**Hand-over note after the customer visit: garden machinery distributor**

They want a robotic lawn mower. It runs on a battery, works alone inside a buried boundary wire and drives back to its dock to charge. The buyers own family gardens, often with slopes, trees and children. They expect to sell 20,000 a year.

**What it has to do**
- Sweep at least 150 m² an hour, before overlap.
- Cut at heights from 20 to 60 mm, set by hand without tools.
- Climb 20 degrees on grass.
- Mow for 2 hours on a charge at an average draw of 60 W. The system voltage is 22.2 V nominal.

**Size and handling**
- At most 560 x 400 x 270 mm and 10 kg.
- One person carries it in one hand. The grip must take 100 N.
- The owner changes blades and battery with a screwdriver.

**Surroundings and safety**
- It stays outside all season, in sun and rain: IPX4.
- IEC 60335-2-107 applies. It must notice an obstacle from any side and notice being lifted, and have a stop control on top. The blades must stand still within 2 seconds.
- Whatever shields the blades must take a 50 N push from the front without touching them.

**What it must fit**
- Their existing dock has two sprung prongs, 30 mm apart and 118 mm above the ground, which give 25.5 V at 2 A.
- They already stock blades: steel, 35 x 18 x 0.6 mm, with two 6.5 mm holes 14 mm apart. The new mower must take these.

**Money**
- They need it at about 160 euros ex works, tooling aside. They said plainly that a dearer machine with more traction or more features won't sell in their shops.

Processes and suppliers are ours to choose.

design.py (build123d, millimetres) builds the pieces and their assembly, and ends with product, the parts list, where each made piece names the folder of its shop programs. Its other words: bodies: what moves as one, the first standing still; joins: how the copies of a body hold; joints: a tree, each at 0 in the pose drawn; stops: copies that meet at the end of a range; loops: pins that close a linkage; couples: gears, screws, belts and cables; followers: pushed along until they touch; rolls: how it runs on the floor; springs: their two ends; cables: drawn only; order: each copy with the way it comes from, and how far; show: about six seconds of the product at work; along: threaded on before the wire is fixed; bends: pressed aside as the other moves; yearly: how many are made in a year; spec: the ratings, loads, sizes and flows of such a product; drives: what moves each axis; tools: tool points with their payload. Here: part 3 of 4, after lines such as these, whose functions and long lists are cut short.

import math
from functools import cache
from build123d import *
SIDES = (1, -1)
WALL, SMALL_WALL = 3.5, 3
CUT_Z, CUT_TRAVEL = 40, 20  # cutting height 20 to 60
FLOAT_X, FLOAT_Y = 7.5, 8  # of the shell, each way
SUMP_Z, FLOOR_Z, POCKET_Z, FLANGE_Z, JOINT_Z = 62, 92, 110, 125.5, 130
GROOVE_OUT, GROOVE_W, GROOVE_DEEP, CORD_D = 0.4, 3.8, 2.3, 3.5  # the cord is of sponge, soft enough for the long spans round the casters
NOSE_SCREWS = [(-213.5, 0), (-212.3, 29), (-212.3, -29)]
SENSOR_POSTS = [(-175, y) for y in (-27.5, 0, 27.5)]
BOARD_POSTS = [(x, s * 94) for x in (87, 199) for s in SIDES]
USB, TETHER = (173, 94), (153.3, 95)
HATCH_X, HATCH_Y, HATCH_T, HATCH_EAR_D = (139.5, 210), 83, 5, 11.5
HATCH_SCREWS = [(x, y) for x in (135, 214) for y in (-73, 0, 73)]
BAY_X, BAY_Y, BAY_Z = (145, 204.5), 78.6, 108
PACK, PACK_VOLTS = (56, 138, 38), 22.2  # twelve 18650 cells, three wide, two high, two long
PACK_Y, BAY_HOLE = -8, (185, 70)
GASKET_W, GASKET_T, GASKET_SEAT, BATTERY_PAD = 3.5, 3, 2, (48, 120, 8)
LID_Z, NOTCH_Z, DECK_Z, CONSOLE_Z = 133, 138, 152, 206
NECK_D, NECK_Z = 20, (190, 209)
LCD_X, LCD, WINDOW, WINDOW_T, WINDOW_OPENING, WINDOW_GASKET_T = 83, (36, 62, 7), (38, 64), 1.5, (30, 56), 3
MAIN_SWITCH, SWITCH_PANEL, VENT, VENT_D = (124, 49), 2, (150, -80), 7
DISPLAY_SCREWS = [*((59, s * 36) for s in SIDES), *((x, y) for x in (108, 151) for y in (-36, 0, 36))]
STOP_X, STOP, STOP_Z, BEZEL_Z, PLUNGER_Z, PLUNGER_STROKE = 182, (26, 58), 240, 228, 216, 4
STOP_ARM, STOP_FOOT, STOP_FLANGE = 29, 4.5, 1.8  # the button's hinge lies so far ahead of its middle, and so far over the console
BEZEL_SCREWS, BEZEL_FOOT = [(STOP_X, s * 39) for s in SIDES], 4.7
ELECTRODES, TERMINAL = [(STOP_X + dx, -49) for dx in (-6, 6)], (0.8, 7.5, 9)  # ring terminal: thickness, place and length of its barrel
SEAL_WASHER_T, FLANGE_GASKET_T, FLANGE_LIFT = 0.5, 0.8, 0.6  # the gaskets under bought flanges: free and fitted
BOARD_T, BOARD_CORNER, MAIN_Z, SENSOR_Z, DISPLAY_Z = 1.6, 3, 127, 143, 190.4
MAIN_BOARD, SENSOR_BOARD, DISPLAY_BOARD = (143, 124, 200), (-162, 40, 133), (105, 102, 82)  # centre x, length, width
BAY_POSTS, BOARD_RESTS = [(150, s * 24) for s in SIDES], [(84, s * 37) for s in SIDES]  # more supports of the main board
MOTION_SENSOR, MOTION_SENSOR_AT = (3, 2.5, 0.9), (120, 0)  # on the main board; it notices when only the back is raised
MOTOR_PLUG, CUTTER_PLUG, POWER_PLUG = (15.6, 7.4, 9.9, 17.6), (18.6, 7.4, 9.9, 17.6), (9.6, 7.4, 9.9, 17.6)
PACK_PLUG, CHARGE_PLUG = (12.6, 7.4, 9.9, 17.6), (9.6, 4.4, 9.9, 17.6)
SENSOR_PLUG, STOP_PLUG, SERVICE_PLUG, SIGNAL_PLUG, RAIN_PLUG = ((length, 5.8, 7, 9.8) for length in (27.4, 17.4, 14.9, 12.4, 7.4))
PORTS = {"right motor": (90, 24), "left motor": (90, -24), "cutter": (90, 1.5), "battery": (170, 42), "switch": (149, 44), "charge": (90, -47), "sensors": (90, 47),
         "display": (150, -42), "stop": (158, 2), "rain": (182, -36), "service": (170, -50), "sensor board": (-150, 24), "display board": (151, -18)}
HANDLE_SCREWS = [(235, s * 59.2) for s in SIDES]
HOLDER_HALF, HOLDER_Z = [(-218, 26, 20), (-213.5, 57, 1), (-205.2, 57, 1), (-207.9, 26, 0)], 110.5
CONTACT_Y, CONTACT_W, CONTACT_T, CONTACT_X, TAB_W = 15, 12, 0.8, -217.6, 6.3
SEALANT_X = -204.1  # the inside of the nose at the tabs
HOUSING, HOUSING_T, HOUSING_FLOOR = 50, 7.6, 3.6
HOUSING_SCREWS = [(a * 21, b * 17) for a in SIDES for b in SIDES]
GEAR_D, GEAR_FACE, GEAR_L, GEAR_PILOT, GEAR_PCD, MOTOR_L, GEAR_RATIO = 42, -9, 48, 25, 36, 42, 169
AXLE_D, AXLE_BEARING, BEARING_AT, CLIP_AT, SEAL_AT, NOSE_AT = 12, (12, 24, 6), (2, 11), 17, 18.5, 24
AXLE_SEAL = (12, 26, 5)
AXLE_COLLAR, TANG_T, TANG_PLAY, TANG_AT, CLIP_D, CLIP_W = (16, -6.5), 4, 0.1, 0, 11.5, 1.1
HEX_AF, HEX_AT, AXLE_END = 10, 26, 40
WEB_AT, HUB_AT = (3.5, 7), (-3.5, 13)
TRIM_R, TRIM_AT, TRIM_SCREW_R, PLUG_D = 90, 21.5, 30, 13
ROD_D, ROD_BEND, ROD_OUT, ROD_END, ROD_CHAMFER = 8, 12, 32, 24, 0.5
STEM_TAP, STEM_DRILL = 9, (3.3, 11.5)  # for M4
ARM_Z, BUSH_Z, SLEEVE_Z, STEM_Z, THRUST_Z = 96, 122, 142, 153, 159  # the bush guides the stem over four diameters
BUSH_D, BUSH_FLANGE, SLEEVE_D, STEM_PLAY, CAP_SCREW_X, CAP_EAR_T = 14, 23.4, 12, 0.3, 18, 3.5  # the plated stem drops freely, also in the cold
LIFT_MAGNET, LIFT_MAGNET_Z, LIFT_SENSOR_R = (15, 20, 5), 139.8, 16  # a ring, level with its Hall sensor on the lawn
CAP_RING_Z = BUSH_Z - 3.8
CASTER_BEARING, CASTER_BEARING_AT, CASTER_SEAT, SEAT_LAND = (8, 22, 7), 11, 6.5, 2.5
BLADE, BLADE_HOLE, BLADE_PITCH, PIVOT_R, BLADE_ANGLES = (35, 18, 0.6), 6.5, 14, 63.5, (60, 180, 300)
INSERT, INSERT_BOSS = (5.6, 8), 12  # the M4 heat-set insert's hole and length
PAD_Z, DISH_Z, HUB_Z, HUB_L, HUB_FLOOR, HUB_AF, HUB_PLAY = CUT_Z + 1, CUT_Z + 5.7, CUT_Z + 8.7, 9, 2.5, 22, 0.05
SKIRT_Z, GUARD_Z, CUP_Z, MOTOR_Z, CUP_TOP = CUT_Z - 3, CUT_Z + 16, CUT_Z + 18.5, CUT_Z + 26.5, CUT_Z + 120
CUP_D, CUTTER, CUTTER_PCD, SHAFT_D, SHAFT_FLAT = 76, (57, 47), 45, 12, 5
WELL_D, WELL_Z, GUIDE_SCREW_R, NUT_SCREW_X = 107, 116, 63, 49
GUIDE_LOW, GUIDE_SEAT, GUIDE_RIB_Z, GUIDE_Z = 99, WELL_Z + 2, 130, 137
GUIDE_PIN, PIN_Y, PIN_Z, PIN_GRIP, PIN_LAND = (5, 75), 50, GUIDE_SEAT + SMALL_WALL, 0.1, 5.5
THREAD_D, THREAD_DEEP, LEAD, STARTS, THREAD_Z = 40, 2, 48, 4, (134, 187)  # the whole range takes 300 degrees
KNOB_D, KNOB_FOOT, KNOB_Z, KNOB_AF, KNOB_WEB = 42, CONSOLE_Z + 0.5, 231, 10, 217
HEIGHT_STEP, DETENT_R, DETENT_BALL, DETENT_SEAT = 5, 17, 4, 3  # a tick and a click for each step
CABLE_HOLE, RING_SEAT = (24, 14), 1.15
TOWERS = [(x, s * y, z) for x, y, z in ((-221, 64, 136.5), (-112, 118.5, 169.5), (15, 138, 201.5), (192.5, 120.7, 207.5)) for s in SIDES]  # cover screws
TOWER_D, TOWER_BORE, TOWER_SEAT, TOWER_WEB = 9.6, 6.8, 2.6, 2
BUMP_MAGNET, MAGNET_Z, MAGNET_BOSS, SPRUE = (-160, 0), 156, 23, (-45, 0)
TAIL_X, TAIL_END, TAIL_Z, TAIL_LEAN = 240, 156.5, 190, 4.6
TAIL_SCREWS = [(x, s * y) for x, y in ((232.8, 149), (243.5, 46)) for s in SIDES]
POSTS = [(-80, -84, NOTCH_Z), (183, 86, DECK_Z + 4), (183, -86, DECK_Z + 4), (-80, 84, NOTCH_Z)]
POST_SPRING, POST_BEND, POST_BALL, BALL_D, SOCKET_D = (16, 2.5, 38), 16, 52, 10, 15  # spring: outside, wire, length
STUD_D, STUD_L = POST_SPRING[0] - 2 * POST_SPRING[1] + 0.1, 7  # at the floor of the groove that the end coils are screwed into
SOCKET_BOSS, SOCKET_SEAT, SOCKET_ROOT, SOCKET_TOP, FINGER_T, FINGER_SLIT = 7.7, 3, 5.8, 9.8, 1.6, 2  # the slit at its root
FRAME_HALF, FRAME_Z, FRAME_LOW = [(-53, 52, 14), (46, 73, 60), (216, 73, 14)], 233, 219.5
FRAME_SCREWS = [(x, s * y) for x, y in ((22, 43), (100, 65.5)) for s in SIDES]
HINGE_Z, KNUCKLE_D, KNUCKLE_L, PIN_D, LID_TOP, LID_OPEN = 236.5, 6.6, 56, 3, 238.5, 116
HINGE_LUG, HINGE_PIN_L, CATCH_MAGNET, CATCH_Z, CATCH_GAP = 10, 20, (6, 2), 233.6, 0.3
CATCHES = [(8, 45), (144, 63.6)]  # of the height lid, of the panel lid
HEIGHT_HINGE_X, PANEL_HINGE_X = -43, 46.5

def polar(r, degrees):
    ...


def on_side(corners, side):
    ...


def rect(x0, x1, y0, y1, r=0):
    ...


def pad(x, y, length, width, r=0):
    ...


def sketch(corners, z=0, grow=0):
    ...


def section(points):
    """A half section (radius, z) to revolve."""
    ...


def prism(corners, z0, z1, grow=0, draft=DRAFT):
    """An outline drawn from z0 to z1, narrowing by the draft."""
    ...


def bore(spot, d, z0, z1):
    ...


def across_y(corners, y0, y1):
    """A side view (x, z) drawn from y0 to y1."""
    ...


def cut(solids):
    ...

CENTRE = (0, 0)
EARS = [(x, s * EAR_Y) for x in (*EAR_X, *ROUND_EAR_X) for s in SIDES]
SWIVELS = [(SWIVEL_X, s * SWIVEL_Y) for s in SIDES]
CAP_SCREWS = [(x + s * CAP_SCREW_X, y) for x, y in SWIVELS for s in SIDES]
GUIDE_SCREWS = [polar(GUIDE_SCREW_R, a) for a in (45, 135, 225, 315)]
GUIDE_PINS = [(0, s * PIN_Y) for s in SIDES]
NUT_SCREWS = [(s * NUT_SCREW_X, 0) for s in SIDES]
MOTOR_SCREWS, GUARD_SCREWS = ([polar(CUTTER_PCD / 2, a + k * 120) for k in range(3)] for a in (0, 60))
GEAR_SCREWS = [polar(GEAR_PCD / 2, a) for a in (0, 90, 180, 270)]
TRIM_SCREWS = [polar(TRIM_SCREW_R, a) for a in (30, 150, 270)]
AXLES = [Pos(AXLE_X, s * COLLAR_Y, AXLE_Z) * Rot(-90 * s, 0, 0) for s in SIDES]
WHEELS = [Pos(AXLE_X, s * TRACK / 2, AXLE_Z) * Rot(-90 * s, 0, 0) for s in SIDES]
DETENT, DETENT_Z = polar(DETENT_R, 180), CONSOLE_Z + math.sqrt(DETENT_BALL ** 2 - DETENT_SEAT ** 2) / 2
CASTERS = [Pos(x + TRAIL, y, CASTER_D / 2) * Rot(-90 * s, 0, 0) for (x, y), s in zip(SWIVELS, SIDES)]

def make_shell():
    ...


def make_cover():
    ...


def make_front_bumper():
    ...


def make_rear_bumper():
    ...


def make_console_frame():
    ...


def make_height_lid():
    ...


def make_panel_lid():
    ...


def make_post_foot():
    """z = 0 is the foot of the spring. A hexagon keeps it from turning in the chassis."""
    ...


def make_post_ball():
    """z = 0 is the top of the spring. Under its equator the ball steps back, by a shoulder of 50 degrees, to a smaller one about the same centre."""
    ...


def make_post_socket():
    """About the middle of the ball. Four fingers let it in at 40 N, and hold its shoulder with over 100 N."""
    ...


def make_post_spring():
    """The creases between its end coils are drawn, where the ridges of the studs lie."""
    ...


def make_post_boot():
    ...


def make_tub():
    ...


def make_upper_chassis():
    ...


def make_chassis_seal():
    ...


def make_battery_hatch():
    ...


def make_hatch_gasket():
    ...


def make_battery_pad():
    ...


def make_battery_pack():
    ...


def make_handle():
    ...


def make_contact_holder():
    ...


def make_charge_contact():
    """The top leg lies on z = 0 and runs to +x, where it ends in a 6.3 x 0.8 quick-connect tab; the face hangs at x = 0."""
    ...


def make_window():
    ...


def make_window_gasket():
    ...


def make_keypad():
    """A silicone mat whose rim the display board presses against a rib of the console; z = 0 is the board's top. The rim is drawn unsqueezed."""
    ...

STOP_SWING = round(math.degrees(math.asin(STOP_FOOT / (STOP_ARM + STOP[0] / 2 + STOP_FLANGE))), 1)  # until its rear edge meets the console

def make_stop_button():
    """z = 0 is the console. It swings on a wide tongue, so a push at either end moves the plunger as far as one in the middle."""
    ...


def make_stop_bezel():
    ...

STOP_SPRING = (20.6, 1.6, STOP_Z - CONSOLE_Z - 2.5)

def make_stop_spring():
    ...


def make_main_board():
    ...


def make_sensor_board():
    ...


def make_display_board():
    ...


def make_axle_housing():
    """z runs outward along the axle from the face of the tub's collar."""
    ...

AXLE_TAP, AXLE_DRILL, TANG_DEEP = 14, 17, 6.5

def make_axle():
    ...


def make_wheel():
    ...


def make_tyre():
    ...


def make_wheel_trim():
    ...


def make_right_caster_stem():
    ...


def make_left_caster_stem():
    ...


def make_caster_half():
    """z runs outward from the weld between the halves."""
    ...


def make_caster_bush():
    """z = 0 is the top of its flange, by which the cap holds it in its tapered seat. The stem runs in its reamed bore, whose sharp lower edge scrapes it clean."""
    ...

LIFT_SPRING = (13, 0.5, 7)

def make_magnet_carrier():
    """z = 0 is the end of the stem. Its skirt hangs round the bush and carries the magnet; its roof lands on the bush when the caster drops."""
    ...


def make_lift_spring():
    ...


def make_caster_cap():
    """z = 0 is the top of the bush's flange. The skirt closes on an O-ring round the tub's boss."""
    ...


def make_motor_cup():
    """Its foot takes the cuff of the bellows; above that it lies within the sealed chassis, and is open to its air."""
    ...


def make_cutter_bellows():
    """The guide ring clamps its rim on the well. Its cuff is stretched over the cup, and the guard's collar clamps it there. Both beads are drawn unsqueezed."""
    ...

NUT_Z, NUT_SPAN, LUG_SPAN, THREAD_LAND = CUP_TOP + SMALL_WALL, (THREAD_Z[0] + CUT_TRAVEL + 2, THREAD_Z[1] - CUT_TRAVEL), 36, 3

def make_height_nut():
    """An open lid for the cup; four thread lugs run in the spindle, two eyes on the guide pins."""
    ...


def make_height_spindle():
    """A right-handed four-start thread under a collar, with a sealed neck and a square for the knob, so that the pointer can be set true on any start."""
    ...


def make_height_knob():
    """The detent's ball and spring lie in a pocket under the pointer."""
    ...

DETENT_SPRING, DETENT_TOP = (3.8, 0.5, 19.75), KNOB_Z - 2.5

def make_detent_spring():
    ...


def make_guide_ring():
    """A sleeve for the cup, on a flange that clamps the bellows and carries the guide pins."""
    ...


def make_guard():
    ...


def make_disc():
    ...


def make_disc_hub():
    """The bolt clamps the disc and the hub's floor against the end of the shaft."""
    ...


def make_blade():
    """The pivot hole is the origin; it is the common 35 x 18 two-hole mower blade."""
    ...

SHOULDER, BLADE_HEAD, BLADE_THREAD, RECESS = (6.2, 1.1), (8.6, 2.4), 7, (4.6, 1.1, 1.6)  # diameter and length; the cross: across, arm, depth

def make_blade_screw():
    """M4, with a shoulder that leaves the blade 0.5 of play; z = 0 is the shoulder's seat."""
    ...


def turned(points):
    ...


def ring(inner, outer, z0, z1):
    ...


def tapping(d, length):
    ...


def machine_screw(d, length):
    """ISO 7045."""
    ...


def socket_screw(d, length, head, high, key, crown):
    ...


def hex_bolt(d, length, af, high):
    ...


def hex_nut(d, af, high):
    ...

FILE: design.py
def dowel(d, length):
    return turned([(0, 0), (0.4 * d, 0), (d / 2, 0.1 * d), (d / 2, length - 0.1 * d), (0.4 * d, length), (0, length)])


def magnet(d, high):
    return turned(rect(0, d / 2, 0, high))


def ball(d):
    with BuildPart() as part:
        Sphere(d / 2)
    return part.part


def o_ring(inner, cord):
    with BuildPart() as part:
        Torus((inner + cord) / 2, cord / 2)
    return part.part


def bearing(inner, outer, wide):
    """Its inner and its outer ring."""
    split = inner + 0.32 * (outer - inner)
    return ring(inner, split, 0, wide), ring(split + 0.6, outer, 0, wide)


def shaft_seal(inner, outer, wide):
    r0, r1 = inner / 2, outer / 2
    return turned([(r1, 0), (r1, wide), (r0 + 0.8, wide), (r0, 1.2), (r0 + 1, 0.6), (r0 + 2, wide - 1.2), (r1 - 1.2, wide - 1.2), (r1 - 1.2, 0)])


def make_circlip():
    """DIN 471, for a 12 mm shaft."""
    with BuildPart() as clip:
        revolve(section(rect(5.75, 7.5, 0, 1)))
        extrude(sketch(rect(6, 9, -3.2, 3.2, 1)), 1)
        extrude(sketch(rect(4, 10, -0.5, 0.5)), 1, mode=Mode.SUBTRACT)
    return clip.part


GEAR_BACK, MOTOR_BACK = GEAR_FACE - GEAR_L, GEAR_FACE - GEAR_L - MOTOR_L


def make_gearbox():
    r = GEAR_D / 2
    with BuildPart() as box:
        revolve(section([(5.05, GEAR_FACE + 2), (GEAR_PILOT / 2, GEAR_FACE + 2), (GEAR_PILOT / 2, GEAR_FACE), (r, GEAR_FACE), (r, GEAR_BACK), (4.1, GEAR_BACK), (4.1, GEAR_BACK + 9), (13.6, GEAR_BACK + 9), (13.6, GEAR_FACE - 12), (5.05, GEAR_FACE - 12)]))
        cut([bore(p, 3, GEAR_FACE, GEAR_FACE - 10) for p in GEAR_SCREWS])
    return box.part


def make_gearbox_output():
    """The planet carriers, and the shaft with its tang."""
    with BuildPart() as output:
        revolve(section([(0, TANG_AT - 0.5), (5, TANG_AT - 0.5), (5, GEAR_FACE - 12.1), (13.5, GEAR_FACE - 12.1), (13.5, GEAR_BACK + 9.1), (0, GEAR_BACK + 9.1)]))
        cut([prism(on_side(rect(-6, 6, TANG_T / 2, 6), s), AXLE_COLLAR[1] - 0.1, TANG_AT, draft=0) for s in SIDES])
    return output.part


def make_wheel_motor():
    return turned([(2.55, GEAR_BACK), (GEAR_D / 2 - 0.3, GEAR_BACK), (GEAR_D / 2 - 0.3, MOTOR_BACK, 2), (0, MOTOR_BACK), (0, MOTOR_BACK + 2), (2.55, MOTOR_BACK + 2), (2.55, MOTOR_BACK + 9), (10.4, MOTOR_BACK + 9), (10.4, GEAR_BACK - 6), (2.55, GEAR_BACK - 6)])


def make_wheel_rotor():
    """Magnet drum, shaft and sun pinion."""
    return turned([(0, GEAR_BACK + 8.8), (4, GEAR_BACK + 8.8), (4, GEAR_BACK + 0.1), (2.5, GEAR_BACK + 0.1), (2.5, GEAR_BACK - 6.1), (10, GEAR_BACK - 6.1), (10, MOTOR_BACK + 9.1), (2.5, MOTOR_BACK + 9.1), (2.5, MOTOR_BACK + 2.5), (0, MOTOR_BACK + 2.5)])


CUTTER_TAP, DISC_TAP = 8, 12  # depths of the motor's threads
SHAFT_END = HUB_Z + HUB_FLOOR - MOTOR_Z


def make_cutter_motor():
    """z = 0 is its face; the shaft points down."""
    (d, long), r = CUTTER, SHAFT_D / 2 + 0.05
    with BuildPart() as motor:
        revolve(section([(r, -1), (10.95, -1), (10.95, 0), (d / 2, 0), (d / 2, long - 4, 2), (12, long - 4), (11, long), (0, long), (0, long - 2), (r, long - 2), (r, long - 11), (14.4, long - 11), (14.4, 10), (r, 10)]))
        cut([bore(p, 4, 0, CUTTER_TAP) for p in [*MOTOR_SCREWS, *GUARD_SCREWS]])
    return motor.part


def make_cutter_rotor():
    long, r, end = CUTTER[1], SHAFT_D / 2, SHAFT_END
    with BuildPart() as rotor:
        revolve(section([(0, end), (r - 0.5, end), (r, end + 0.5), (r, 10.1), (14, 10.1), (14, long - 11.1), (r, long - 11.1), (r, long - 2.5), (0, long - 2.5)]))
        cut([prism(rect(SHAFT_FLAT, r + 1, -r, r), end, HUB_Z + HUB_L + 0.5 - MOTOR_Z, draft=0), bore(CENTRE, 6, end, end + DISC_TAP)])
    return rotor.part


def block(length, width, z0, z1, r=0):
    with BuildPart() as part:
        extrude(sketch(pad(0, 0, length, width, r), z0), z1 - z0)
    return part.part


USB_BODY, USB_FLANGE, ROCKER_BODY, ROCKER_FLANGE = pad(0, 0, 15.4, 8.2, 0.6), pad(0, 0, 18.4, 11.2, 1.5), pad(0, 0, 19, 12.7), pad(0, 0, 21, 15)  # catalogue sizes


def flange_gasket(inner, outer):
    """z = 0 is the panel's face. It is drawn unsqueezed."""
    with BuildPart() as gasket:
        extrude(sketch(outer, FLANGE_LIFT), -FLANGE_GASKET_T)
        extrude(sketch(inner, FLANGE_LIFT), -FLANGE_GASKET_T, mode=Mode.SUBTRACT)
    return gasket.part


def round_gasket(inner, outer):
    return ring(inner, outer, FLANGE_LIFT - FLANGE_GASKET_T, FLANGE_LIFT)


def make_usb_socket():
    """z = 0 is its seat under the tub; two barbs catch inside."""
    face = -FLANGE_LIFT - 0.9
    with BuildPart() as socket:
        extrude(sketch(USB_BODY, face), 16 - face)
        extrude(sketch(USB_FLANGE, face), 0.9)
        add([across_y([(s * 7.6, 13.05), (s * 8.3, 13.05), (s * 7.6, 15.5)], -2.5, 2.5) for s in SIDES])
        extrude(sketch(pad(0, 0, 12.5, 5.1), face), 9, mode=Mode.SUBTRACT)  # USB type A
        extrude(sketch(pad(0, -1, 11.1, 1.8), face + 0.6), 9)
    return socket.part


def make_rocker_switch():
    """z = 0 is the panel's face; a barb at each end catches behind it."""
    with BuildPart() as switch:
        extrude(sketch(ROCKER_FLANGE, FLANGE_LIFT), 2 - FLANGE_LIFT)
        extrude(sketch(ROCKER_BODY, -11), 11 + FLANGE_LIFT)
        add([across_y([(s * 9.4, -SWITCH_PANEL - 0.05), (s * 10.1, -SWITCH_PANEL - 0.05), (s * 9.4, -8)], -3, 3) for s in SIDES])
        add([across_y([(-8.3, 2), (8.3, 2), (8.3, 5.1), (0, 3.1), (-8.3, 3.1)], -5, 5), *(prism(pad(x, 0, 0.8, 4.8), -11, -17.1, draft=0) for x in (-3.5, 3.5))])
    return switch.part


def make_stop_switch():
    """z = 0 is the panel's face."""
    return turned([(4.05, 2), (8.5, 2), (8.5, FLANGE_LIFT), (6, FLANGE_LIFT), (6, -10), (5.4, -10), (5.4, -24), (0, -24), (0, -11), (4.05, -11)])


def make_battery_socket():
    """z = 0 is the roof of the bay."""
    return turned([(0, 3), (4.2, 3), (4.2, -2), (7.2, -2), (7.2, -FLANGE_LIFT), (6, -FLANGE_LIFT), (6, 7), (5.4, 7), (5.4, 12, 1), (0, 12)])


def make_battery_plug():
    return turned([(0, 3), (4.21, 3), (4.21, -2), (5.5, -2), (5.5, -11), (4, -14), (0, -14)])


def make_hub_plug():
    """z = 0 is the trim's face; the barb snaps behind it."""
    r = PLUG_D / 2
    return turned([(0, 0.8), (r + 0.9, 0.5), (r + 0.9, 0), (r - 0.05, 0), (r - 0.05, -2.05), (r + 0.35, -2.05), (r - 0.3, -3.4), (r - 1, -3.4), (r - 1, -0.6), (0, -0.6)])


def make_axle_cap():
    """A push-on clip under a cap; z = 0 is the end of the axle."""
    return turned([(0, 1.6), (8, 1.6, 1.5), (8, -4), (5.7, -4), (5.7, -6), (ROD_D / 2 - 0.02, -6), (ROD_D / 2 - 0.02, 0), (0, 0)])


def make_axle_clip():
    """A push-on clip; z = 0 bears on the bearing's inner ring."""
    return turned([(ROD_D / 2 - 0.02, 0), (5.7, 0), (7.5, 0.8), (7.5, 1.3), (ROD_D / 2 - 0.02, 1.3)])


def make_vent():
    """z = 0 is the deck. Its membrane lets air and the sounder's note through, and no water."""
    r = VENT_D / 2
    return turned([(0, 3.5), (5.5, 3.5, 1), (5.5, FLANGE_LIFT), (r - 0.05, FLANGE_LIFT), (r - 0.05, -WALL - 0.05), (r + 0.4, -WALL - 0.05), (r - 0.4, -6), (r - 1.2, -6), (r - 1.2, 2.5), (0, 2.5)])


def make_grommet():
    """It grips a 4.5 mm cable in a 7 mm hole."""
    return turned([(2.2, -1.5), (4.6, -1.5), (4.6, 0), (3.5, 0), (3.5, SMALL_WALL), (4.6, SMALL_WALL), (4.6, SMALL_WALL + 1.5), (2.2, SMALL_WALL + 1.5)])


def make_ring_terminal():
    """z = 0 lies on the underside of the console."""
    t, at, long = TERMINAL
    with BuildPart() as terminal:
        extrude(sketch(rect(-2.8, 2.8, -2.8, at + 1.7, 2.6)), -t)
        add(bore((0, at), 3.2, -t, -long))
        Hole(1.6)
    return terminal.part


def make_sealant():
    """A bead on the inside of the nose, round a contact's tab."""
    with BuildPart() as bead:
        add(Plane.YZ * prism(pad(0, 0, TAB_W + 5, CONTACT_T + 4, 2), 0, 3, draft=15))
        cut(Plane.YZ * prism(pad(0, 0, TAB_W, CONTACT_T), 0, 3, draft=0))
    return bead.part


def connector(length, width, high, mated):
    """A board socket and its plug, keyed by a rib on one side."""
    def mouth(grow):
        return [prism(pad(0, 0, width - 1.8 + grow, length - 1.8 + grow), 2.4, high, draft=0), prism(pad(width / 2 - 0.6, length / 4, 1.2, 1.4 + grow), 2.4, high, draft=0)]
    with BuildPart() as socket:
        extrude(sketch(pad(0, 0, width, length)), high)
        cut(mouth(0))
    with BuildPart() as plug:
        extrude(sketch(pad(0, 0, width, length - 1, 0.5), high), mated - high)
        add(mouth(0.02))
    return socket.part, plug.part


RIGHT, LEFT = "right", "left"
FLIP = Rot(180, 0, 0)


def down(spots, z):
    """Places for screws that are driven from above."""
    return [Pos(*p[:2], z) for p in spots]


def up(spots, z):
    return [Pos(*p[:2], z) * FLIP for p in spots]


def on_main_board(*names):
    return down([PORTS[name] for name in names], MAIN_Z + BOARD_T)


MOTOR_PORTS = on_main_board("right motor", "left motor")
CUTTER_PORT, PACK_PORT, POWER_PORT, CHARGE_PORT, STOP_PORT, RAIN_PORT, SERVICE_PORT = on_main_board("cutter", "battery", "switch", "charge", "stop", "rain", "service")
SENSOR_PORTS = [*on_main_board("sensors"), *up([PORTS["sensor board"]], SENSOR_Z)]

SIGNAL_PORTS = [*on_main_board("display"), *up([PORTS["display board"]], DISPLAY_Z)]


if __name__ == "__main__":
    axle_inner, axle_outer = bearing(*AXLE_BEARING)
    caster_inner, caster_outer = bearing(*CASTER_BEARING)
    housing, axle, wheel, tyre, trim, circlip = make_axle_housing(), make_axle(), make_wheel(), make_tyre(), make_wheel_trim(), make_circlip()
    gearbox, output, wheel_motor, wheel_rotor = make_gearbox(), make_gearbox_output(), make_wheel_motor(), make_wheel_rotor()
    caster_half, bush, carrier, lift_spring, caster_cap = make_caster_half(), make_caster_bush(), make_magnet_carrier(), make_lift_spring(), make_caster_cap()
    blade, blade_screw, contact = make_blade(), make_blade_screw(), make_charge_contact()
    post_foot, post_spring, post_ball, post_boot, post_socket = make_post_foot(), make_post_spring(), make_post_ball(), make_post_boot(), make_post_socket()
    short, medium, washer = tapping(2.9, 9.5), tapping(2.9, 13), ring(6.4, 12, 0, 1.6)
    axle_seal, housing_ring, gear_screw, wheel_screw = shaft_seal(*AXLE_SEAL), o_ring(44, 1.5), socket_screw(3, 20, 5.5, 3, 2.5, (5, 2.7)), socket_screw(6, 12, 10.5, 3.3, 4, (6, 1))
    hub_plug, axle_cap, panel_nut, panel_gasket = make_hub_plug(), make_axle_cap(), hex_nut(12, 14, 2.5), round_gasket(12, 14.4)
    stem_screw, motor_screw, guard_screw, electrode, electrode_nut = machine_screw(4, 8), machine_screw(4, 14), machine_screw(4, 16), machine_screw(3, 8), hex_nut(3, 5.5, 2.4)
    lift_magnet, guide_pin, hinge_pin, insert = ring(*LIFT_MAGNET[:2], 0, LIFT_MAGNET[2]), dowel(*GUIDE_PIN), dowel(PIN_D, HINGE_PIN_L), ring(4, INSERT[0] + 0.1, -INSERT[1], 0)
    seal_washer, screw_ring, cap_ring, catch_magnet = ring(3, 5.8, 0, SEAL_WASHER_T), o_ring(5, 1.5), o_ring(19, 3), magnet(*CATCH_MAGNET)
    sealant, terminal, axle_clip, spacer = make_sealant(), make_ring_terminal(), make_axle_clip(), ring(8.3, 11.4, -CASTER_BEARING_AT, CASTER_BEARING_AT)
    (motor_socket, motor_plug), (cutter_socket, cutter_plug), (power_socket, power_plug) = connector(*MOTOR_PLUG), connector(*CUTTER_PLUG), connector(*POWER_PLUG)
    (sensor_socket, sensor_plug), (signal_socket, signal_plug) = connector(*SENSOR_PLUG), connector(*SIGNAL_PLUG)
    (pack_socket, pack_plug), (charge_socket, charge_plug) = connector(*PACK_PLUG), connector(*CHARGE_PLUG)
    (stop_socket, stop_plug), (rain_socket, rain_plug), (service_socket, service_plug) = connector(*STOP_PLUG), connector(*RAIN_PLUG), connector(*SERVICE_PLUG)
    pivots = [Rot(0, 0, a) * Pos(PIVOT_R, 0, 0) for a in BLADE_ANGLES]
    halves = [place * side for place in CASTERS for side in (Location(), Rot(0, 0, 90) * FLIP)]
    assembly = Compound(children=[
        make_tub(),  # Tub-1
        make_upper_chassis(),  # Upper chassis-1
        Pos(0, 0, JOINT_Z - GROOVE_DEEP + CORD_D / 2) * make_chassis_seal(),  # Chassis seal-1
        *[p * tapping(3.9, 16) for p in down(EARS, LID_Z)],  # Chassis screw
        make_handle(),  # Handle-1
        *[p * tapping(3.9, 22) for p in down(HANDLE_SCREWS, LID_Z)],  # Handle screw
        make_contact_holder(),  # Contact holder-1
        *[Pos(CONTACT_X, s * CONTACT_Y, FLANGE_Z - CONTACT_T) * contact for s in SIDES],  # Charge contact
        *[Pos(SEALANT_X, s * CONTACT_Y, FLANGE_Z - CONTACT_T / 2) * sealant for s in SIDES],  # Contact sealant
        *[p * tapping(2.9, 25) for p in up(NOSE_SCREWS, HOLDER_Z + 2.6)],  # Nose screw
        make_battery_hatch(),  # Battery hatch-1
        Pos(0, 0, SUMP_Z + HATCH_T - GASKET_SEAT) * make_hatch_gasket(),  # Hatch gasket-1
        Pos(sum(BAY_X) / 2, PACK_Y, SUMP_Z + 2.5) * make_battery_pad(),  # Battery pad-1
        *[p * medium for p in up(HATCH_SCREWS, SUMP_Z + 2.5)],  # Hatch screw
        Pos(sum(BAY_X) / 2, PACK_Y, BAY_Z - PACK[2] / 2) * make_battery_pack(),  # Battery pack-1
        Pos(*BAY_HOLE, BAY_Z) * make_battery_socket(),  # Battery socket-1
        Pos(*BAY_HOLE, BAY_Z) * make_battery_plug(),  # Battery plug-1
        Pos(*USB, SUMP_Z + 1) * make_usb_socket(),  # Service socket-1
        Pos(MAIN_BOARD[0], 0, MAIN_Z) * make_main_board(),  # Main board-1
        Pos(*MOTION_SENSOR_AT, MAIN_Z + BOARD_T) * block(*MOTION_SENSOR[:2], 0, MOTION_SENSOR[2]),  # Motion sensor-1
        *[p * short for p in down([*BOARD_POSTS, *BAY_POSTS], MAIN_Z + BOARD_T)],  # Main board screw
        Pos(SENSOR_BOARD[0], 0, SENSOR_Z + BOARD_T) * FLIP * make_sensor_board(),  # Sensor board-1
        *[p * short for p in down(SENSOR_POSTS, SENSOR_Z + BOARD_T)],  # Sensor board screw
        Pos(DISPLAY_BOARD[0], 0, DISPLAY_Z) * make_display_board(),  # Display board-1
        *[p * short for p in up(DISPLAY_SCREWS, DISPLAY_Z)],  # Display board screw
        *[p * motor_socket for p in MOTOR_PORTS],  # Motor socket
        *[p * motor_plug for p in MOTOR_PORTS],  # Motor plug
        CUTTER_PORT * cutter_socket,  # Cutter socket-1
        CUTTER_PORT * cutter_plug,  # Cutter plug-1
        PACK_PORT * pack_socket,  # Pack lead socket-1
        PACK_PORT * pack_plug,  # Pack lead plug-1
        POWER_PORT * power_socket,  # Power socket-1
        POWER_PORT * power_plug,  # Power plug-1
        CHARGE_PORT * charge_socket,  # Charge lead socket-1
        CHARGE_PORT * charge_plug,  # Charge lead plug-1
        *[p * sensor_socket for p in SENSOR_PORTS],  # Sensor socket
        *[p * sensor_plug for p in SENSOR_PORTS],  # Sensor plug
        *[p * signal_socket for p in SIGNAL_PORTS],  # Signal socket
        *[p * signal_plug for p in SIGNAL_PORTS],  # Signal plug
        STOP_PORT * stop_socket,  # Stop lead socket-1
        STOP_PORT * stop_plug,  # Stop lead plug-1
        RAIN_PORT * rain_socket,  # Rain lead socket-1
        RAIN_PORT * rain_plug,  # Rain lead plug-1
        SERVICE_PORT * service_socket,  # Service lead socket-1
        SERVICE_PORT * service_plug,  # Service lead plug-1
        Pos(LCD_X, 0, DISPLAY_Z + BOARD_T) * block(*LCD[:2], 0, LCD[2]),  # LCD-1
        Pos(LCD_X, 0, DISPLAY_Z + BOARD_T + LCD[2]) * make_window(),  # Window-1
        Pos(LCD_X, 0, DISPLAY_Z + BOARD_T + LCD[2] + WINDOW_T) * make_window_gasket(),  # Window gasket-1
        Pos(0, 0, DISPLAY_Z + BOARD_T) * make_keypad(),  # Keypad-1
        Pos(*MAIN_SWITCH, CONSOLE_Z) * make_rocker_switch(),  # Main switch-1
        Pos(STOP_X, 0, CONSOLE_Z) * make_stop_switch(),  # Stop switch-1
        *[p * panel_nut for p in [*up([(STOP_X, 0)], CONSOLE_Z - WALL), *down([BAY_HOLE], BAY_Z + WALL)]],  # Panel nut
        Pos(STOP_X, 0, CONSOLE_Z) * turned(rect(0, 4, -7, PLUNGER_Z - CONSOLE_Z)),  # Stop plunger-1
        Pos(STOP_X, 0, CONSOLE_Z) * make_stop_spring(),  # Stop spring-1
        Pos(STOP_X, 0, CONSOLE_Z) * make_stop_button(),  # Stop button-1
        Pos(STOP_X, 0, CONSOLE_Z) * make_stop_bezel(),  # Stop bezel-1
        *[p * short for p in down(BEZEL_SCREWS, CONSOLE_Z + 2.5)],  # Bezel screw
        *[p * seal_washer for p in down(ELECTRODES, CONSOLE_Z)],  # Electrode washer
        *[p * electrode for p in down(ELECTRODES, CONSOLE_Z + SEAL_WASHER_T)],  # Rain electrode
        *[p * terminal for p in down(ELECTRODES, CONSOLE_Z - WALL)],  # Ring terminal
        *[p * electrode_nut for p in up(ELECTRODES, CONSOLE_Z - WALL - TERMINAL[0])],  # Electrode nut
        Pos(*VENT, DECK_Z) * make_vent(),  # Vent-1
        Pos(*VENT, DECK_Z) * round_gasket(VENT_D - 0.1, 10.6),  # Vent gasket-1
        Pos(*USB, SUMP_Z + 1) * FLIP * flange_gasket(USB_BODY, USB_FLANGE),  # Service gasket-1
        Pos(*MAIN_SWITCH, CONSOLE_Z) * flange_gasket(ROCKER_BODY, ROCKER_FLANGE),  # Rocker gasket-1
        *[p * panel_gasket for p in [*down([(STOP_X, 0)], CONSOLE_Z), *up([BAY_HOLE], BAY_Z)]],  # Panel gasket

        *[p * housing for p in AXLES],  # Axle housing
        *[p * Pos(0, 0, 0.4) * housing_ring for p in AXLES],  # Housing O-ring
        *[p * q * tapping(3.5, 16) for p in AXLES for q in down(HOUSING_SCREWS, HOUSING_T)],  # Housing screw
        *[p * gearbox for p in AXLES],  # Gearbox
        *[p * output for p in AXLES],  # Gearbox output
        *[p * wheel_motor for p in AXLES],  # Wheel motor
        *[p * wheel_rotor for p in AXLES],  # Wheel motor rotor
        *[p * q * seal_washer for p in AXLES for q in down(GEAR_SCREWS, HOUSING_FLOOR)],  # Gearbox washer
        *[p * q * gear_screw for p in AXLES for q in down(GEAR_SCREWS, HOUSING_FLOOR + SEAL_WASHER_T)],  # Gearbox screw
        *[p * Pos(0, 0, z) * axle_outer for p in AXLES for z in BEARING_AT],  # Axle bearing outer ring
        *[p * Pos(0, 0, z) * axle_inner for p in AXLES for z in BEARING_AT],  # Axle bearing inner ring
        *[p * axle for p in AXLES],  # Axle
        *[p * Pos(0, 0, CLIP_AT + 0.05) * circlip for p in AXLES],  # Circlip
        *[p * Pos(0, 0, SEAL_AT) * axle_seal for p in AXLES],  # Axle seal
        *[p * wheel for p in WHEELS],  # Wheel
        *[p * tyre for p in WHEELS],  # Tyre
        *[p * trim for p in WHEELS],  # Wheel trim
        *[p * q * medium for p in WHEELS for q in up(TRIM_SCREWS, WEB_AT[0])],  # Trim screw
        *[p * Pos(0, 0, HUB_AT[1]) * washer for p in WHEELS],  # Wheel washer
        *[p * Pos(0, 0, HUB_AT[1] + 1.6) * wheel_screw for p in WHEELS],  # Wheel screw
        *[p * Pos(0, 0, TRIM_AT) * hub_plug for p in WHEELS],  # Hub plug

        Pos(*SWIVELS[0], 0) * make_right_caster_stem(),  # Right caster stem-1
        Pos(*SWIVELS[1], 0) * make_left_caster_stem(),  # Left caster stem-1
        *[p * caster_half for p in halves],  # Caster half
        *[p * Pos(0, 0, CASTER_BEARING_AT) * caster_outer for p in halves],  # Caster bearing outer ring
        *[p * Pos(0, 0, CASTER_BEARING_AT) * caster_inner for p in halves],  # Caster bearing inner ring
        *[p * Pos(0, 0, ROD_END) * axle_cap for p in CASTERS],  # Axle cap
        *[p * FLIP * Pos(0, 0, CASTER_BEARING_AT + CASTER_BEARING[2]) * axle_clip for p in CASTERS],  # Axle clip
        *[p * spacer for p in CASTERS],  # Bearing spacer
        *[p * cap_ring for p in down(SWIVELS, CAP_RING_Z)],  # Cap O-ring
        *[p * bush for p in down(SWIVELS, BUSH_Z)],  # Caster bush
        *[p * carrier for p in down(SWIVELS, STEM_Z)],  # Magnet carrier
        *[p * stem_screw for p in down(SWIVELS, STEM_Z + 2)],  # Stem screw
        *[p * lift_magnet for p in down(SWIVELS, LIFT_MAGNET_Z)],  # Lift magnet
        *[p * lift_spring for p in down(SWIVELS, THRUST_Z - LIFT_SPRING[2])],  # Lift spring
        *[p * caster_cap for p in down(SWIVELS, BUSH_Z)],  # Caster cap
        *[p * short for p in down(CAP_SCREWS, BUSH_Z + CAP_EAR_T)],  # Caster cap screw

        make_cutter_bellows(),  # Cutter bellows-1
        make_guide_ring(),  # Guide ring-1
        *[p * medium for p in down(GUIDE_SCREWS, PIN_Z)],  # Guide screw
        *[p * guide_pin for p in down(GUIDE_PINS, PIN_Z)],  # Guide pin
        make_motor_cup(),  # Motor cup-1
        Pos(0, 0, MOTOR_Z - 6) * shaft_seal(SHAFT_D, 22, 5),  # Cutter seal-1
        *[p * screw_ring for p in down([*MOTOR_SCREWS, *GUARD_SCREWS], MOTOR_Z - RING_SEAT + 0.75)],  # Screw O-ring
        Pos(0, 0, MOTOR_Z) * make_cutter_motor(),  # Cutter motor-1
        Pos(0, 0, MOTOR_Z) * make_cutter_rotor(),  # Cutter rotor-1
        *[p * motor_screw for p in up(MOTOR_SCREWS, CUP_Z)],  # Motor screw
        make_height_nut(),  # Height nut-1
        Pos(*CABLE_HOLE, CUP_TOP) * make_grommet(),  # Cable grommet-1
        *[p * short for p in down(NUT_SCREWS, NUT_Z)],  # Nut screw
        make_height_spindle(),  # Height spindle-1
        Pos(0, 0, NECK_Z[1] - 4.45) * o_ring(17, 2),  # Spindle O-ring-1
        Pos(*DETENT, DETENT_Z) * ball(DETENT_BALL),  # Detent ball-1
        Pos(*DETENT, DETENT_TOP - DETENT_SPRING[2]) * make_detent_spring(),  # Detent spring-1
        make_height_knob(),  # Height knob-1
        Pos(0, 0, KNOB_WEB + 2.5) * tapping(3.9, 13),  # Knob screw-1
        make_guard(),  # Guard-1
        *[p * guard_screw for p in up(GUARD_SCREWS, GUARD_Z)],  # Guard screw
        Pos(0, 0, HUB_Z) * make_disc_hub(),  # Disc hub-1
        make_disc(),  # Disc-1
        Pos(0, 0, DISH_Z - 1.6) * washer,  # Disc washer-1
        Pos(0, 0, DISH_Z - 1.6) * FLIP * hex_bolt(6, 16, 10, 4),  # Disc bolt-1
        *[p * Pos(0, 0, PAD_Z) * FLIP * insert for p in pivots],  # Blade insert
        *[p * Pos(0, 0, CUT_Z) * blade for p in pivots],  # Blade
        *[p * Pos(0, 0, PAD_Z) * FLIP * blade_screw for p in pivots],  # Blade screw

        *[Pos(x, y, z) * post_foot for x, y, z in POSTS],  # Post foot
        *[Pos(x, y, z + STUD_L) * tapping(3.9, 19) for x, y, z in POSTS],  # Foot screw
        *[Pos(x, y, z) * post_spring for x, y, z in POSTS],  # Post spring
        *[Pos(x, y, z + POST_SPRING[2]) * post_ball for x, y, z in POSTS],  # Post ball
        *[Pos(x, y, z + POST_SPRING[2]) * post_boot for x, y, z in POSTS],  # Post boot
        *[Pos(x, y, z + POST_BALL) * post_socket for x, y, z in POSTS],  # Post socket
        *[Pos(x, y, z + POST_BALL + SOCKET_TOP - 2) * FLIP * short for x, y, z in POSTS],  # Socket screw
        make_shell(),  # Shell-1
        make_cover(),  # Cover-1
        *[Pos(x, y, z + TOWER_SEAT) * FLIP * medium for x, y, z in TOWERS],  # Cover screw
        make_front_bumper(),  # Front bumper-1
        make_rear_bumper(),  # Rear bumper-1
        *[p * medium for p in up(TAIL_SCREWS, TAIL_Z - 2.8)],  # Bumper screw
        Pos(*BUMP_MAGNET, MAGNET_Z) * magnet(19, 5),  # Bump magnet-1
        make_console_frame(),  # Console frame-1
        *[p * medium for p in down(FRAME_SCREWS, FRAME_Z)],  # Frame screw
        Pos(HEIGHT_HINGE_X, 0, HINGE_Z) * make_height_lid(),  # Height lid-1
        Pos(PANEL_HINGE_X, 0, HINGE_Z) * make_panel_lid(),  # Panel lid-1
        *[Pos(x, s * (KNUCKLE_L / 2 + HINGE_LUG), HINGE_Z) * Rot(90 * s, 0, 0) * hinge_pin for s in SIDES for x in (HEIGHT_HINGE_X, PANEL_HINGE_X)],  # Hinge pin
        *[p * catch_magnet for p in up(CATCHES, CATCH_Z)],  # Frame magnet
        *[p * catch_magnet for p in down(CATCHES, CATCH_Z + CATCH_GAP)],  # Lid magnet
    ])


# ---------------------------------------------------------------- the product

def made(name, material, finish, **more):
    return {name: {"folder": name.lower().replace(" ", "_"), "material": material, "finish": finish, **more}}


def bought(what, *names, **more):
    return {name: {"bought": what, **more} for name in names}


def each(name, count, first=1):
    return [f"{name}-{k}" for k in range(first, first + count)]


def of_side(name, k, count):
    """The copies of a piece that belong to side k."""
    return each(name, count, 1 + (k - 1) * count)


def tapped(d, pitch, spots, z0, z1):
    return [{"male": False, "d": d, "pitch": pitch, "from": [*p, z0], "to": [*p, z1]} for p in spots]


def panel_thread(z):
    return [{"male": True, "d": 12, "pitch": 0.75, "from": [0, 0, 0], "to": [0, 0, z]}]


def put(copies, way, travel, **more):
    return {"put": [copies] if isinstance(copies, str) else copies, "from": way, "travel": travel, **more}


def group(name, first, *steps):
    return {"group": name, "steps": [{"put": [first]}, *steps]}


def hinge(name, on, moves, at, axis, **more):
    return {"name": name, "type": "hinge", "on": on, "moves": moves, "at": list(at), "axis": axis, **more}


X, Y, Z, UNDER = [1, 0, 0], [0, 1, 0], [0, 0, 1], [0, 0, -1]
BOTH = [(1, RIGHT, 1), (2, LEFT, -1)]  # number, name, sign of y
BLACK, GREY, ORANGE, RUBBER, DARK = "#2b2b2c plastic", "#343436 plastic", "#d4500f plastic", "#29292a rubber", "#38383a paint"  # DARK: zinc flake with a black top coat
ACETAL, STAINLESS = "acetal (POM)", "stainless steel 304"
GEARMOTOR = "brushless motor 42 mm 24 V 20 W with 3 Hall sensors and planetary gearbox 169:1 4.5 Nm"
CUTTER_MOTOR = "brushless motor 57 mm 24 V 55 W 3100 rpm, 3 Hall sensors, winding thermistor, sealed bearings"
STOP_SWITCH = "sealed push switch 12 mm, 4 mm stroke, two NC contacts 2 A that open at 1.5 mm"
PITCH_RANGE, ROLL_RANGE = (round(math.degrees(math.asin(f / (POST_BALL - POST_BEND))), 1) for f in (FLOAT_X, FLOAT_Y))

pieces = {
    **made("Tub", "PP-GF30", GREY), **made("Upper chassis", "PP-GF30", GREY), **made("Battery hatch", "ABS", GREY), **made("Handle", "PP-GF30", GREY),
    **made("Hatch gasket", "foam", "black foam"), **made("Battery pad", "foam", "dark grey foam"),
    **made("Contact holder", "ABS", GREY), **made("Charge contact", "brass C260", "nickel"),
    **made("Main board", "FR4", "green"), **made("Sensor board", "FR4", "green"), **made("Display board", "FR4", "green"),
    **made("Window", "PC", "clear"), **made("Window gasket", "foam", "black foam"), **made("Keypad", "silicone", "light grey rubber"),
    **made("Stop button", "ASA", "#c8201c plastic"), **made("Stop bezel", "ASA", BLACK), **made("Stop spring", STAINLESS, "stainless steel"),
    **made("Axle housing", "PA6-GF30", GREY), **made("Axle", "stainless steel 303", "stainless steel", threads=tapped(6, 1, [CENTRE], AXLE_END, AXLE_END - AXLE_TAP)),
    **made("Wheel", "PP-GF30", BLACK), **made("Tyre", "TPE", RUBBER), **made("Wheel trim", "ABS", "#e4e4e6 paint"),
    **{k: v for side in ("Right", "Left") for k, v in made(f"{side} caster stem", "mild steel S235", "chrome", threads=tapped(4, 0.7, [CENTRE], STEM_Z, STEM_Z - STEM_TAP)).items()},
    **made("Caster half", "PP", BLACK), **made("Caster bush", ACETAL, BLACK), **made("Magnet carrier", "PA6", "white plastic"), **made("Caster cap", ACETAL, BLACK),
    **made("Lift spring", STAINLESS, "stainless steel"),
    **made("Guide ring", ACETAL, BLACK), **made("Motor cup", "PBT-GF30", BLACK), **made("Height nut", ACETAL, "white plastic"), **made("Height spindle", "PBT-GF30", BLACK),
    **made("Cutter bellows", "rubber EPDM", RUBBER), **made("Detent spring", STAINLESS, "stainless steel"),
    **made("Height knob", "ASA", ORANGE), **made("Guard", "PP-GF30", GREY), **made("Disc hub", "sintered stainless steel", "stainless steel"), **made("Disc", "PA6-GF30", GREY),
    **made("Blade", "stainless steel 420", "stainless steel"),
    **made("Blade screw", STAINLESS, "stainless steel", threads=[{"male": True, "d": 4, "pitch": 0.7, "from": [0, 0, -0.7], "to": [0, 0, -BLADE_THREAD]}]),
    **made("Post spring", STAINLESS, "stainless steel", flexible=True), **made("Post foot", ACETAL, BLACK), **made("Post ball", ACETAL, BLACK), **made("Post socket", "PA6", BLACK, flexible=True),
    **made("Shell", "ASA", "#232324 plastic"), **made("Cover", "ASA", ORANGE), **made("Front bumper", "rubber EPDM", RUBBER), **made("Rear bumper", "PP", BLACK),
    **made("Console frame", "ASA", BLACK), **made("Height lid", "ASA", BLACK), **made("Panel lid", "PC", "#30343a plastic"),

    **bought("closed-cell silicone sponge sealing cord 3.5 mm, joined to a ring", "Chassis seal", material="foam", finish="white foam"),
    **bought("Li-ion pack 6S2P 18650, 22.2 V 6.0 Ah, with protection board and thermistor", "Battery pack", finish="blue plastic", grams=640),
    **bought("short panel connector socket for a 12 mm hole, IP67, 3 terminals 10 A, keyed", "Battery socket", material="brass", finish="nickel", grams=12, threads=panel_thread(7)),
    **bought("latching connector plug, 3 terminals 10 A, keyed", "Battery plug", material="brass", finish=BLACK, grams=8),
    **bought("snap-in USB-A panel socket with lead, IP67", "Service socket", material="PBT-GF30", finish=BLACK),
    **bought("graphic LCD 128 x 64 with backlight, 3.3 V, I2C", "LCD", material="glass", finish="#86a889 plastic", grams=24),
    **bought("six-axis acceleration and turn-rate sensor, 3.3 V, LGA 3 x 2.5 x 0.9", "Motion sensor", finish=BLACK, grams=0.02),
    **bought("snap-in rocker switch 21 x 15, IP65, 10 A", "Main switch", material="PA6", finish=BLACK, grams=5),
    **bought(STOP_SWITCH, "Stop switch", finish=BLACK, grams=8, threads=panel_thread(-10)),
    **bought(STOP_SWITCH, "Stop plunger", finish=BLACK, grams=1), **bought("panel nut M12 x 0.75", "Panel nut", material="brass", finish="nickel", threads=tapped(12, 0.75, [CENTRE], 0, 2.5)),
    **{f"{kind} {part}": {"bought": f"{series} {word}", "material": "PA6", "finish": finish} for part, word in (("socket", "connector socket with solder terminals"), ("plug", "connector plug with crimp terminals")) for kind, series, finish in (
        ("Motor", "Micro-Fit 3.0, 8 poles 8.5 A,", BLACK), ("Cutter", "Micro-Fit 3.0, 10 poles 8.5 A,", BLACK), ("Power", "Micro-Fit 3.0, 4 poles 8.5 A,", BLACK),
        ("Pack lead", "Micro-Fit 3.0, 6 poles 8.5 A,", BLACK), ("Charge lead", "Micro-Fit 3.0, single row, 2 poles 8.5 A,", BLACK),
        ("Sensor", "JST XH, 10 poles 3 A,", "white plastic"), ("Stop lead", "JST XH, 6 poles 3 A,", "white plastic"), ("Service lead", "JST XH, 5 poles 3 A,", "white plastic"),
        ("Signal", "JST XH, 4 poles 3 A,", "white plastic"), ("Rain lead", "JST XH, 2 poles 3 A,", "white plastic"))},
    **bought(GEARMOTOR, "Gearbox", material="steel", finish="zinc steel", grams=270, threads=tapped(3, 0.5, GEAR_SCREWS, GEAR_FACE, GEAR_FACE - 10)),
    **bought(GEARMOTOR, "Gearbox output", material="steel", finish="steel", grams=105),
    **bought(GEARMOTOR, "Wheel motor", material="steel", finish="black paint", grams=240),
    **bought(GEARMOTOR, "Wheel motor rotor", material="steel", finish="steel", grams=65),
    **bought(CUTTER_MOTOR, "Cutter motor", material="steel", finish="black paint", grams=430, threads=tapped(4, 0.7, [*MOTOR_SCREWS, *GUARD_SCREWS], 0, CUTTER_TAP)),
    **bought(CUTTER_MOTOR, "Cutter rotor", material="steel", finish="steel", grams=150, threads=tapped(6, 1, [CENTRE], SHAFT_END, SHAFT_END + DISC_TAP)),
    **bought("ball bearing 6901-2RS", "Axle bearing outer ring", "Axle bearing inner ring", material="steel", finish="steel"),
    **bought("ball bearing 608-2RS", "Caster bearing outer ring", "Caster bearing inner ring", material="steel", finish="steel"),
    **bought("circlip DIN 471 12 x 1", "Circlip", material="spring steel", finish="blackened steel", flexible=True),
    **bought("shaft seal 12 x 26 x 5 NBR", "Axle seal", material="rubber NBR", finish=RUBBER), **bought("shaft seal 12 x 22 x 5 NBR", "Cutter seal", material="rubber NBR", finish=RUBBER),
    **bought("ORING 44x1.5", "Housing O-ring"), **bought("ORING 17x2", "Spindle O-ring"), **bought("ORING 19x3", "Cap O-ring"), **bought("ORING 5x1.5", "Screw O-ring"),
    **bought("nylon sealing washer 3 x 5.8 x 0.5", "Gearbox washer", "Electrode washer", material="PA6", finish=BLACK), **bought("ring terminal M3", "Ring terminal", material="brass", finish="tin"),
    **bought("neutral-cure silicone sealant", "Contact sealant", material="silicone", finish="white rubber"), **bought("cable grommet 4.5 x 7 x 3", "Cable grommet", material="rubber EPDM", finish=RUBBER),
    **bought("snap-in membrane vent 7 mm, IP67", "Vent", material="PA6", finish=BLACK), **bought("spacer sleeve 8.3 x 11.4 x 22", "Bearing spacer", material="PA6", finish=BLACK),
    **bought("push-on retaining clip 8 mm", "Axle clip", material="spring steel", finish=DARK), **bought("MAGNET 6x2", "Frame magnet", "Lid magnet"),
    **{name: {"bought": f"flat EPDM gasket {size} x 0.8", "material": "rubber EPDM", "finish": RUBBER} for name, size in (  # each comes with the unit that it seals
        ("Vent gasket", "6.9 x 10.6"), ("Panel gasket", "12 x 14.4"), ("Service gasket", "18.4 x 11.2"), ("Rocker gasket", "21 x 15"))},
    **bought("rubber bellows 16 x 25 x 40", "Post boot", material="rubber EPDM", finish=RUBBER),
    **bought("snap-in hole plug 13 mm", "Hub plug", material="PA6", finish=BLACK), **bought("push-on retaining clip 8 mm with cap", "Axle cap", material="PA6", finish=BLACK),
    **bought("NdFeB ring magnet 20 x 15 x 5, magnetised along its axis", "Lift magnet", material="steel", finish="nickel", grams=5), **bought("MAGNET 19x5", "Bump magnet"),
    **bought("heat-set threaded insert M4 x 8 for a 5.6 hole, 6.3 over the knurl", "Blade insert", material="brass", finish="brass", threads=tapped(4, 0.7, [CENTRE], 0, -INSERT[1])),
    **bought("BALL 4", "Detent ball", finish="stainless steel"),
    **bought("ISO2338 5x75", "Guide pin"), **bought("half-length grooved pin ISO 8741 3x20", "Hinge pin", material="stainless steel", finish="stainless steel"),
    **bought("TAPPING 2.9x9.5", "Main board screw", "Sensor board screw", "Display board screw", "Bezel screw", "Caster cap screw", "Nut screw", "Socket screw"),
    **bought("TAPPING 2.9x13", "Hatch screw", "Trim screw", "Guide screw", "Cover screw", "Bumper screw", "Frame screw", material="steel", finish=DARK),
    **bought("TAPPING 2.9x25", "Nose screw", material="steel", finish=DARK), **bought("TAPPING 3.5x16", "Housing screw", material="steel", finish=DARK),
    **bought("TAPPING 3.9x13", "Knob screw"), **bought("TAPPING 3.9x16", "Chassis screw"), **bought("TAPPING 3.9x19", "Foot screw"), **bought("TAPPING 3.9x22", "Handle screw"),
    **bought("ISO4762 M3x20", "Gearbox screw", material="steel", finish=DARK), **bought("ISO7380 M6x12", "Wheel screw"), **bought("ISO4017 M6x16", "Disc bolt", material="steel", finish=DARK),
    **bought("ribbed lock washer M6, 6.4 x 12 x 1.6", "Wheel washer", "Disc washer", material="spring steel", finish=DARK),
    **bought("ISO7045 M4x8", "Stem screw"), **bought("ISO7045 M4x14", "Motor screw"), **bought("ISO7045 M4x16", "Guard screw"),
    **bought("ISO7045 M3x8", "Rain electrode", finish="stainless steel"), **bought("ISO4032 M3", "Electrode nut", finish="stainless steel")}

bodies = {
    "chassis": ["Tub-1"],
    "carriage": ["Motor cup-1", "Cutter seal-1", "Cutter motor-1", "Height nut-1", "Guard-1", "Cable grommet-1", "Cutter bellows-1", *each("Screw O-ring", 6), *each("Motor screw", 3), *each("Guard screw", 3), *each("Nut screw", 2)],
    "knob": ["Height spindle-1", "Spindle O-ring-1", "Height knob-1", "Knob screw-1", "Detent spring-1"], "detent ball": ["Detent ball-1"],
    "disc": ["Cutter rotor-1", "Disc hub-1", "Disc-1", "Disc washer-1", "Disc bolt-1", *each("Blade insert", 3), *each("Blade screw", 3)],
    "shell": ["Shell-1", "Cover-1", "Front bumper-1", "Rear bumper-1", "Bump magnet-1", "Console frame-1", *each("Post socket", 4), *each("Socket screw", 4), *each("Cover screw", 8), *each("Bumper screw", 4),
              *each("Frame screw", 4), *each("Hinge pin", 4), *each("Frame magnet", 2)],
    "height lid": ["Height lid-1", "Lid magnet-1"], "panel lid": ["Panel lid-1", "Lid magnet-2"], "stop button": ["Stop button-1"], "stop plunger": ["Stop plunger-1"]}
joins = [
    ["Main switch-1", "Upper chassis-1", "snap"], ["Vent-1", "Upper chassis-1", "snap"], ["Service socket-1", "Tub-1", "snap"], ["Cable grommet-1", "Height nut-1", "snap"],
    ["LCD-1", "Display board-1", "solder"], ["Motion sensor-1", "Main board-1", "solder"], ["Battery pad-1", "Battery hatch-1", "glue"], ["Front bumper-1", "Shell-1", "glue"], ["Bump magnet-1", "Shell-1", "glue"],
    ["Lid magnet-1", "Height lid-1", "glue"], ["Lid magnet-2", "Panel lid-1", "glue"], *([c, "Console frame-1", "glue"] for c in each("Frame magnet", 2)),
    *([f"Contact sealant-{k}", f"Charge contact-{k}", "glue"] for k in (1, 2)), *([c, "Console frame-1", "press"] for c in each("Hinge pin", 4)),
    ["Cutter seal-1", "Motor cup-1", "press"],  # drawn at its nominal size; its rubber jacket is 0.25 larger
    *([c, "Guide ring-1", "press"] for c in each("Guide pin", 2)),
    *([c, "Disc-1", "press"] for c in each("Blade insert", 3)),  # melted in; drawn at the root of its knurl
    ["Battery plug-1", "Battery socket-1", "press"]]  # this plug and those on the boards latch in their sockets
SOCKETS = {"Main board-1": [*each("Motor socket", 2), *(f"{kind} socket-1" for kind in ("Cutter", "Pack lead", "Power", "Charge lead", "Sensor", "Signal", "Stop lead", "Rain lead", "Service lead"))],
           "Sensor board-1": ["Sensor socket-2"], "Display board-1": ["Signal socket-2"]}
joins += [join for pcb, sockets in SOCKETS.items() for c in sockets for join in ([c, pcb, "solder"], [c.replace("socket", "plug"), c, "press"])]
LID_PLUGS = ["Power plug-1", "Signal plug-1", "Stop lead plug-1", "Rain lead plug-1"]  # on the leads of the upper chassis
TUB_PLUGS = [plug for c in SOCKETS["Main board-1"] if (plug := c.replace("socket", "plug")) not in LID_PLUGS]
joints = [
    {"name": "cutting height", "type": "slide", "on": "chassis", "moves": "carriage", "at": [0, 0, WELL_Z], "axis": Z, "range": [-CUT_TRAVEL, CUT_TRAVEL]},
    hinge("height knob", "chassis", "knob", (0, 0, CONSOLE_Z), Z, range=[-360 * CUT_TRAVEL / LEAD, 360 * CUT_TRAVEL / LEAD], holds_by=["Detent ball-1", "Upper chassis-1"]),
    {"name": "detent", "type": "slide", "on": "knob", "moves": "detent ball", "at": [*DETENT, DETENT_Z], "axis": Z, "range": [0, 1]},
    hinge("cutting disc", "carriage", "disc", (0, 0, MOTOR_Z), Z),
    hinge("stop button", "chassis", "stop button", (STOP_X - STOP_ARM, 0, CONSOLE_Z + STOP_FOOT), Y, range=[0, STOP_SWING]),
    {"name": "stop plunger", "type": "slide", "on": "chassis", "moves": "stop plunger", "at": [STOP_X, 0, CONSOLE_Z], "axis": UNDER, "range": [0, PLUNGER_STROKE]},
    # A hand lifts each lid; a pair of magnets keeps it shut with 4 N
    *(hinge(name, "shell", name, (x, 0, HINGE_Z), [0, -1, 0], range=[0, LID_OPEN], holds_by="hand") for name, x in (("height lid", HEIGHT_HINGE_X), ("panel lid", PANEL_HINGE_X)))]
stops = [{"joint": "stop button", "at": 0, "between": ["Stop button-1", "Stop bezel-1"]}, {"joint": "stop button", "at": STOP_SWING, "between": ["Stop button-1", "Upper chassis-1"]},
         {"joint": "cutting height", "at": -CUT_TRAVEL, "between": ["Motor cup-1", "Guide ring-1"]}, {"joint": "cutting height", "at": CUT_TRAVEL, "between": ["Height nut-1", "Height spindle-1"]}]
couples = [{"follows": "cutting height", "drive": "height knob", "ratio": -LEAD / 360, "starts": STARTS, "between": ["Height nut-1", "Height spindle-1"]}]
springs = [{"copy": "Stop spring-1", "from": ["chassis", [STOP_X, 0, CONSOLE_Z]], "to": ["stop button", [STOP_X, 0, CONSOLE_Z + STOP_SPRING[2]]]},
           {"copy": "Detent spring-1", "from": ["knob", [*DETENT, DETENT_TOP]], "to": ["detent ball", [*DETENT, DETENT_TOP - DETENT_SPRING[2]]]},
           {"copy": "Cutter bellows-1", "from": ["chassis", [0, 0, GUIDE_SEAT]], "to": ["carriage", [0, 0, CUP_Z]]}]  # it folds and stretches between them, with next to no force
drives = [{"joint": "cutting disc", "by": ["Cutter motor-1", "Cutter rotor-1"], "rated": 0.17, "peak": 0.34, "speed": 18600}]
side_steps, wheel_steps = [], []

for k, a in enumerate(BLADE_ANGLES, 1):
    bodies[f"blade {k}"] = [f"Blade-{k}"]
    joints.append(hinge(f"blade {k}", "disc", f"blade {k}", (*polar(PIVOT_R, a), CUT_Z), Z))
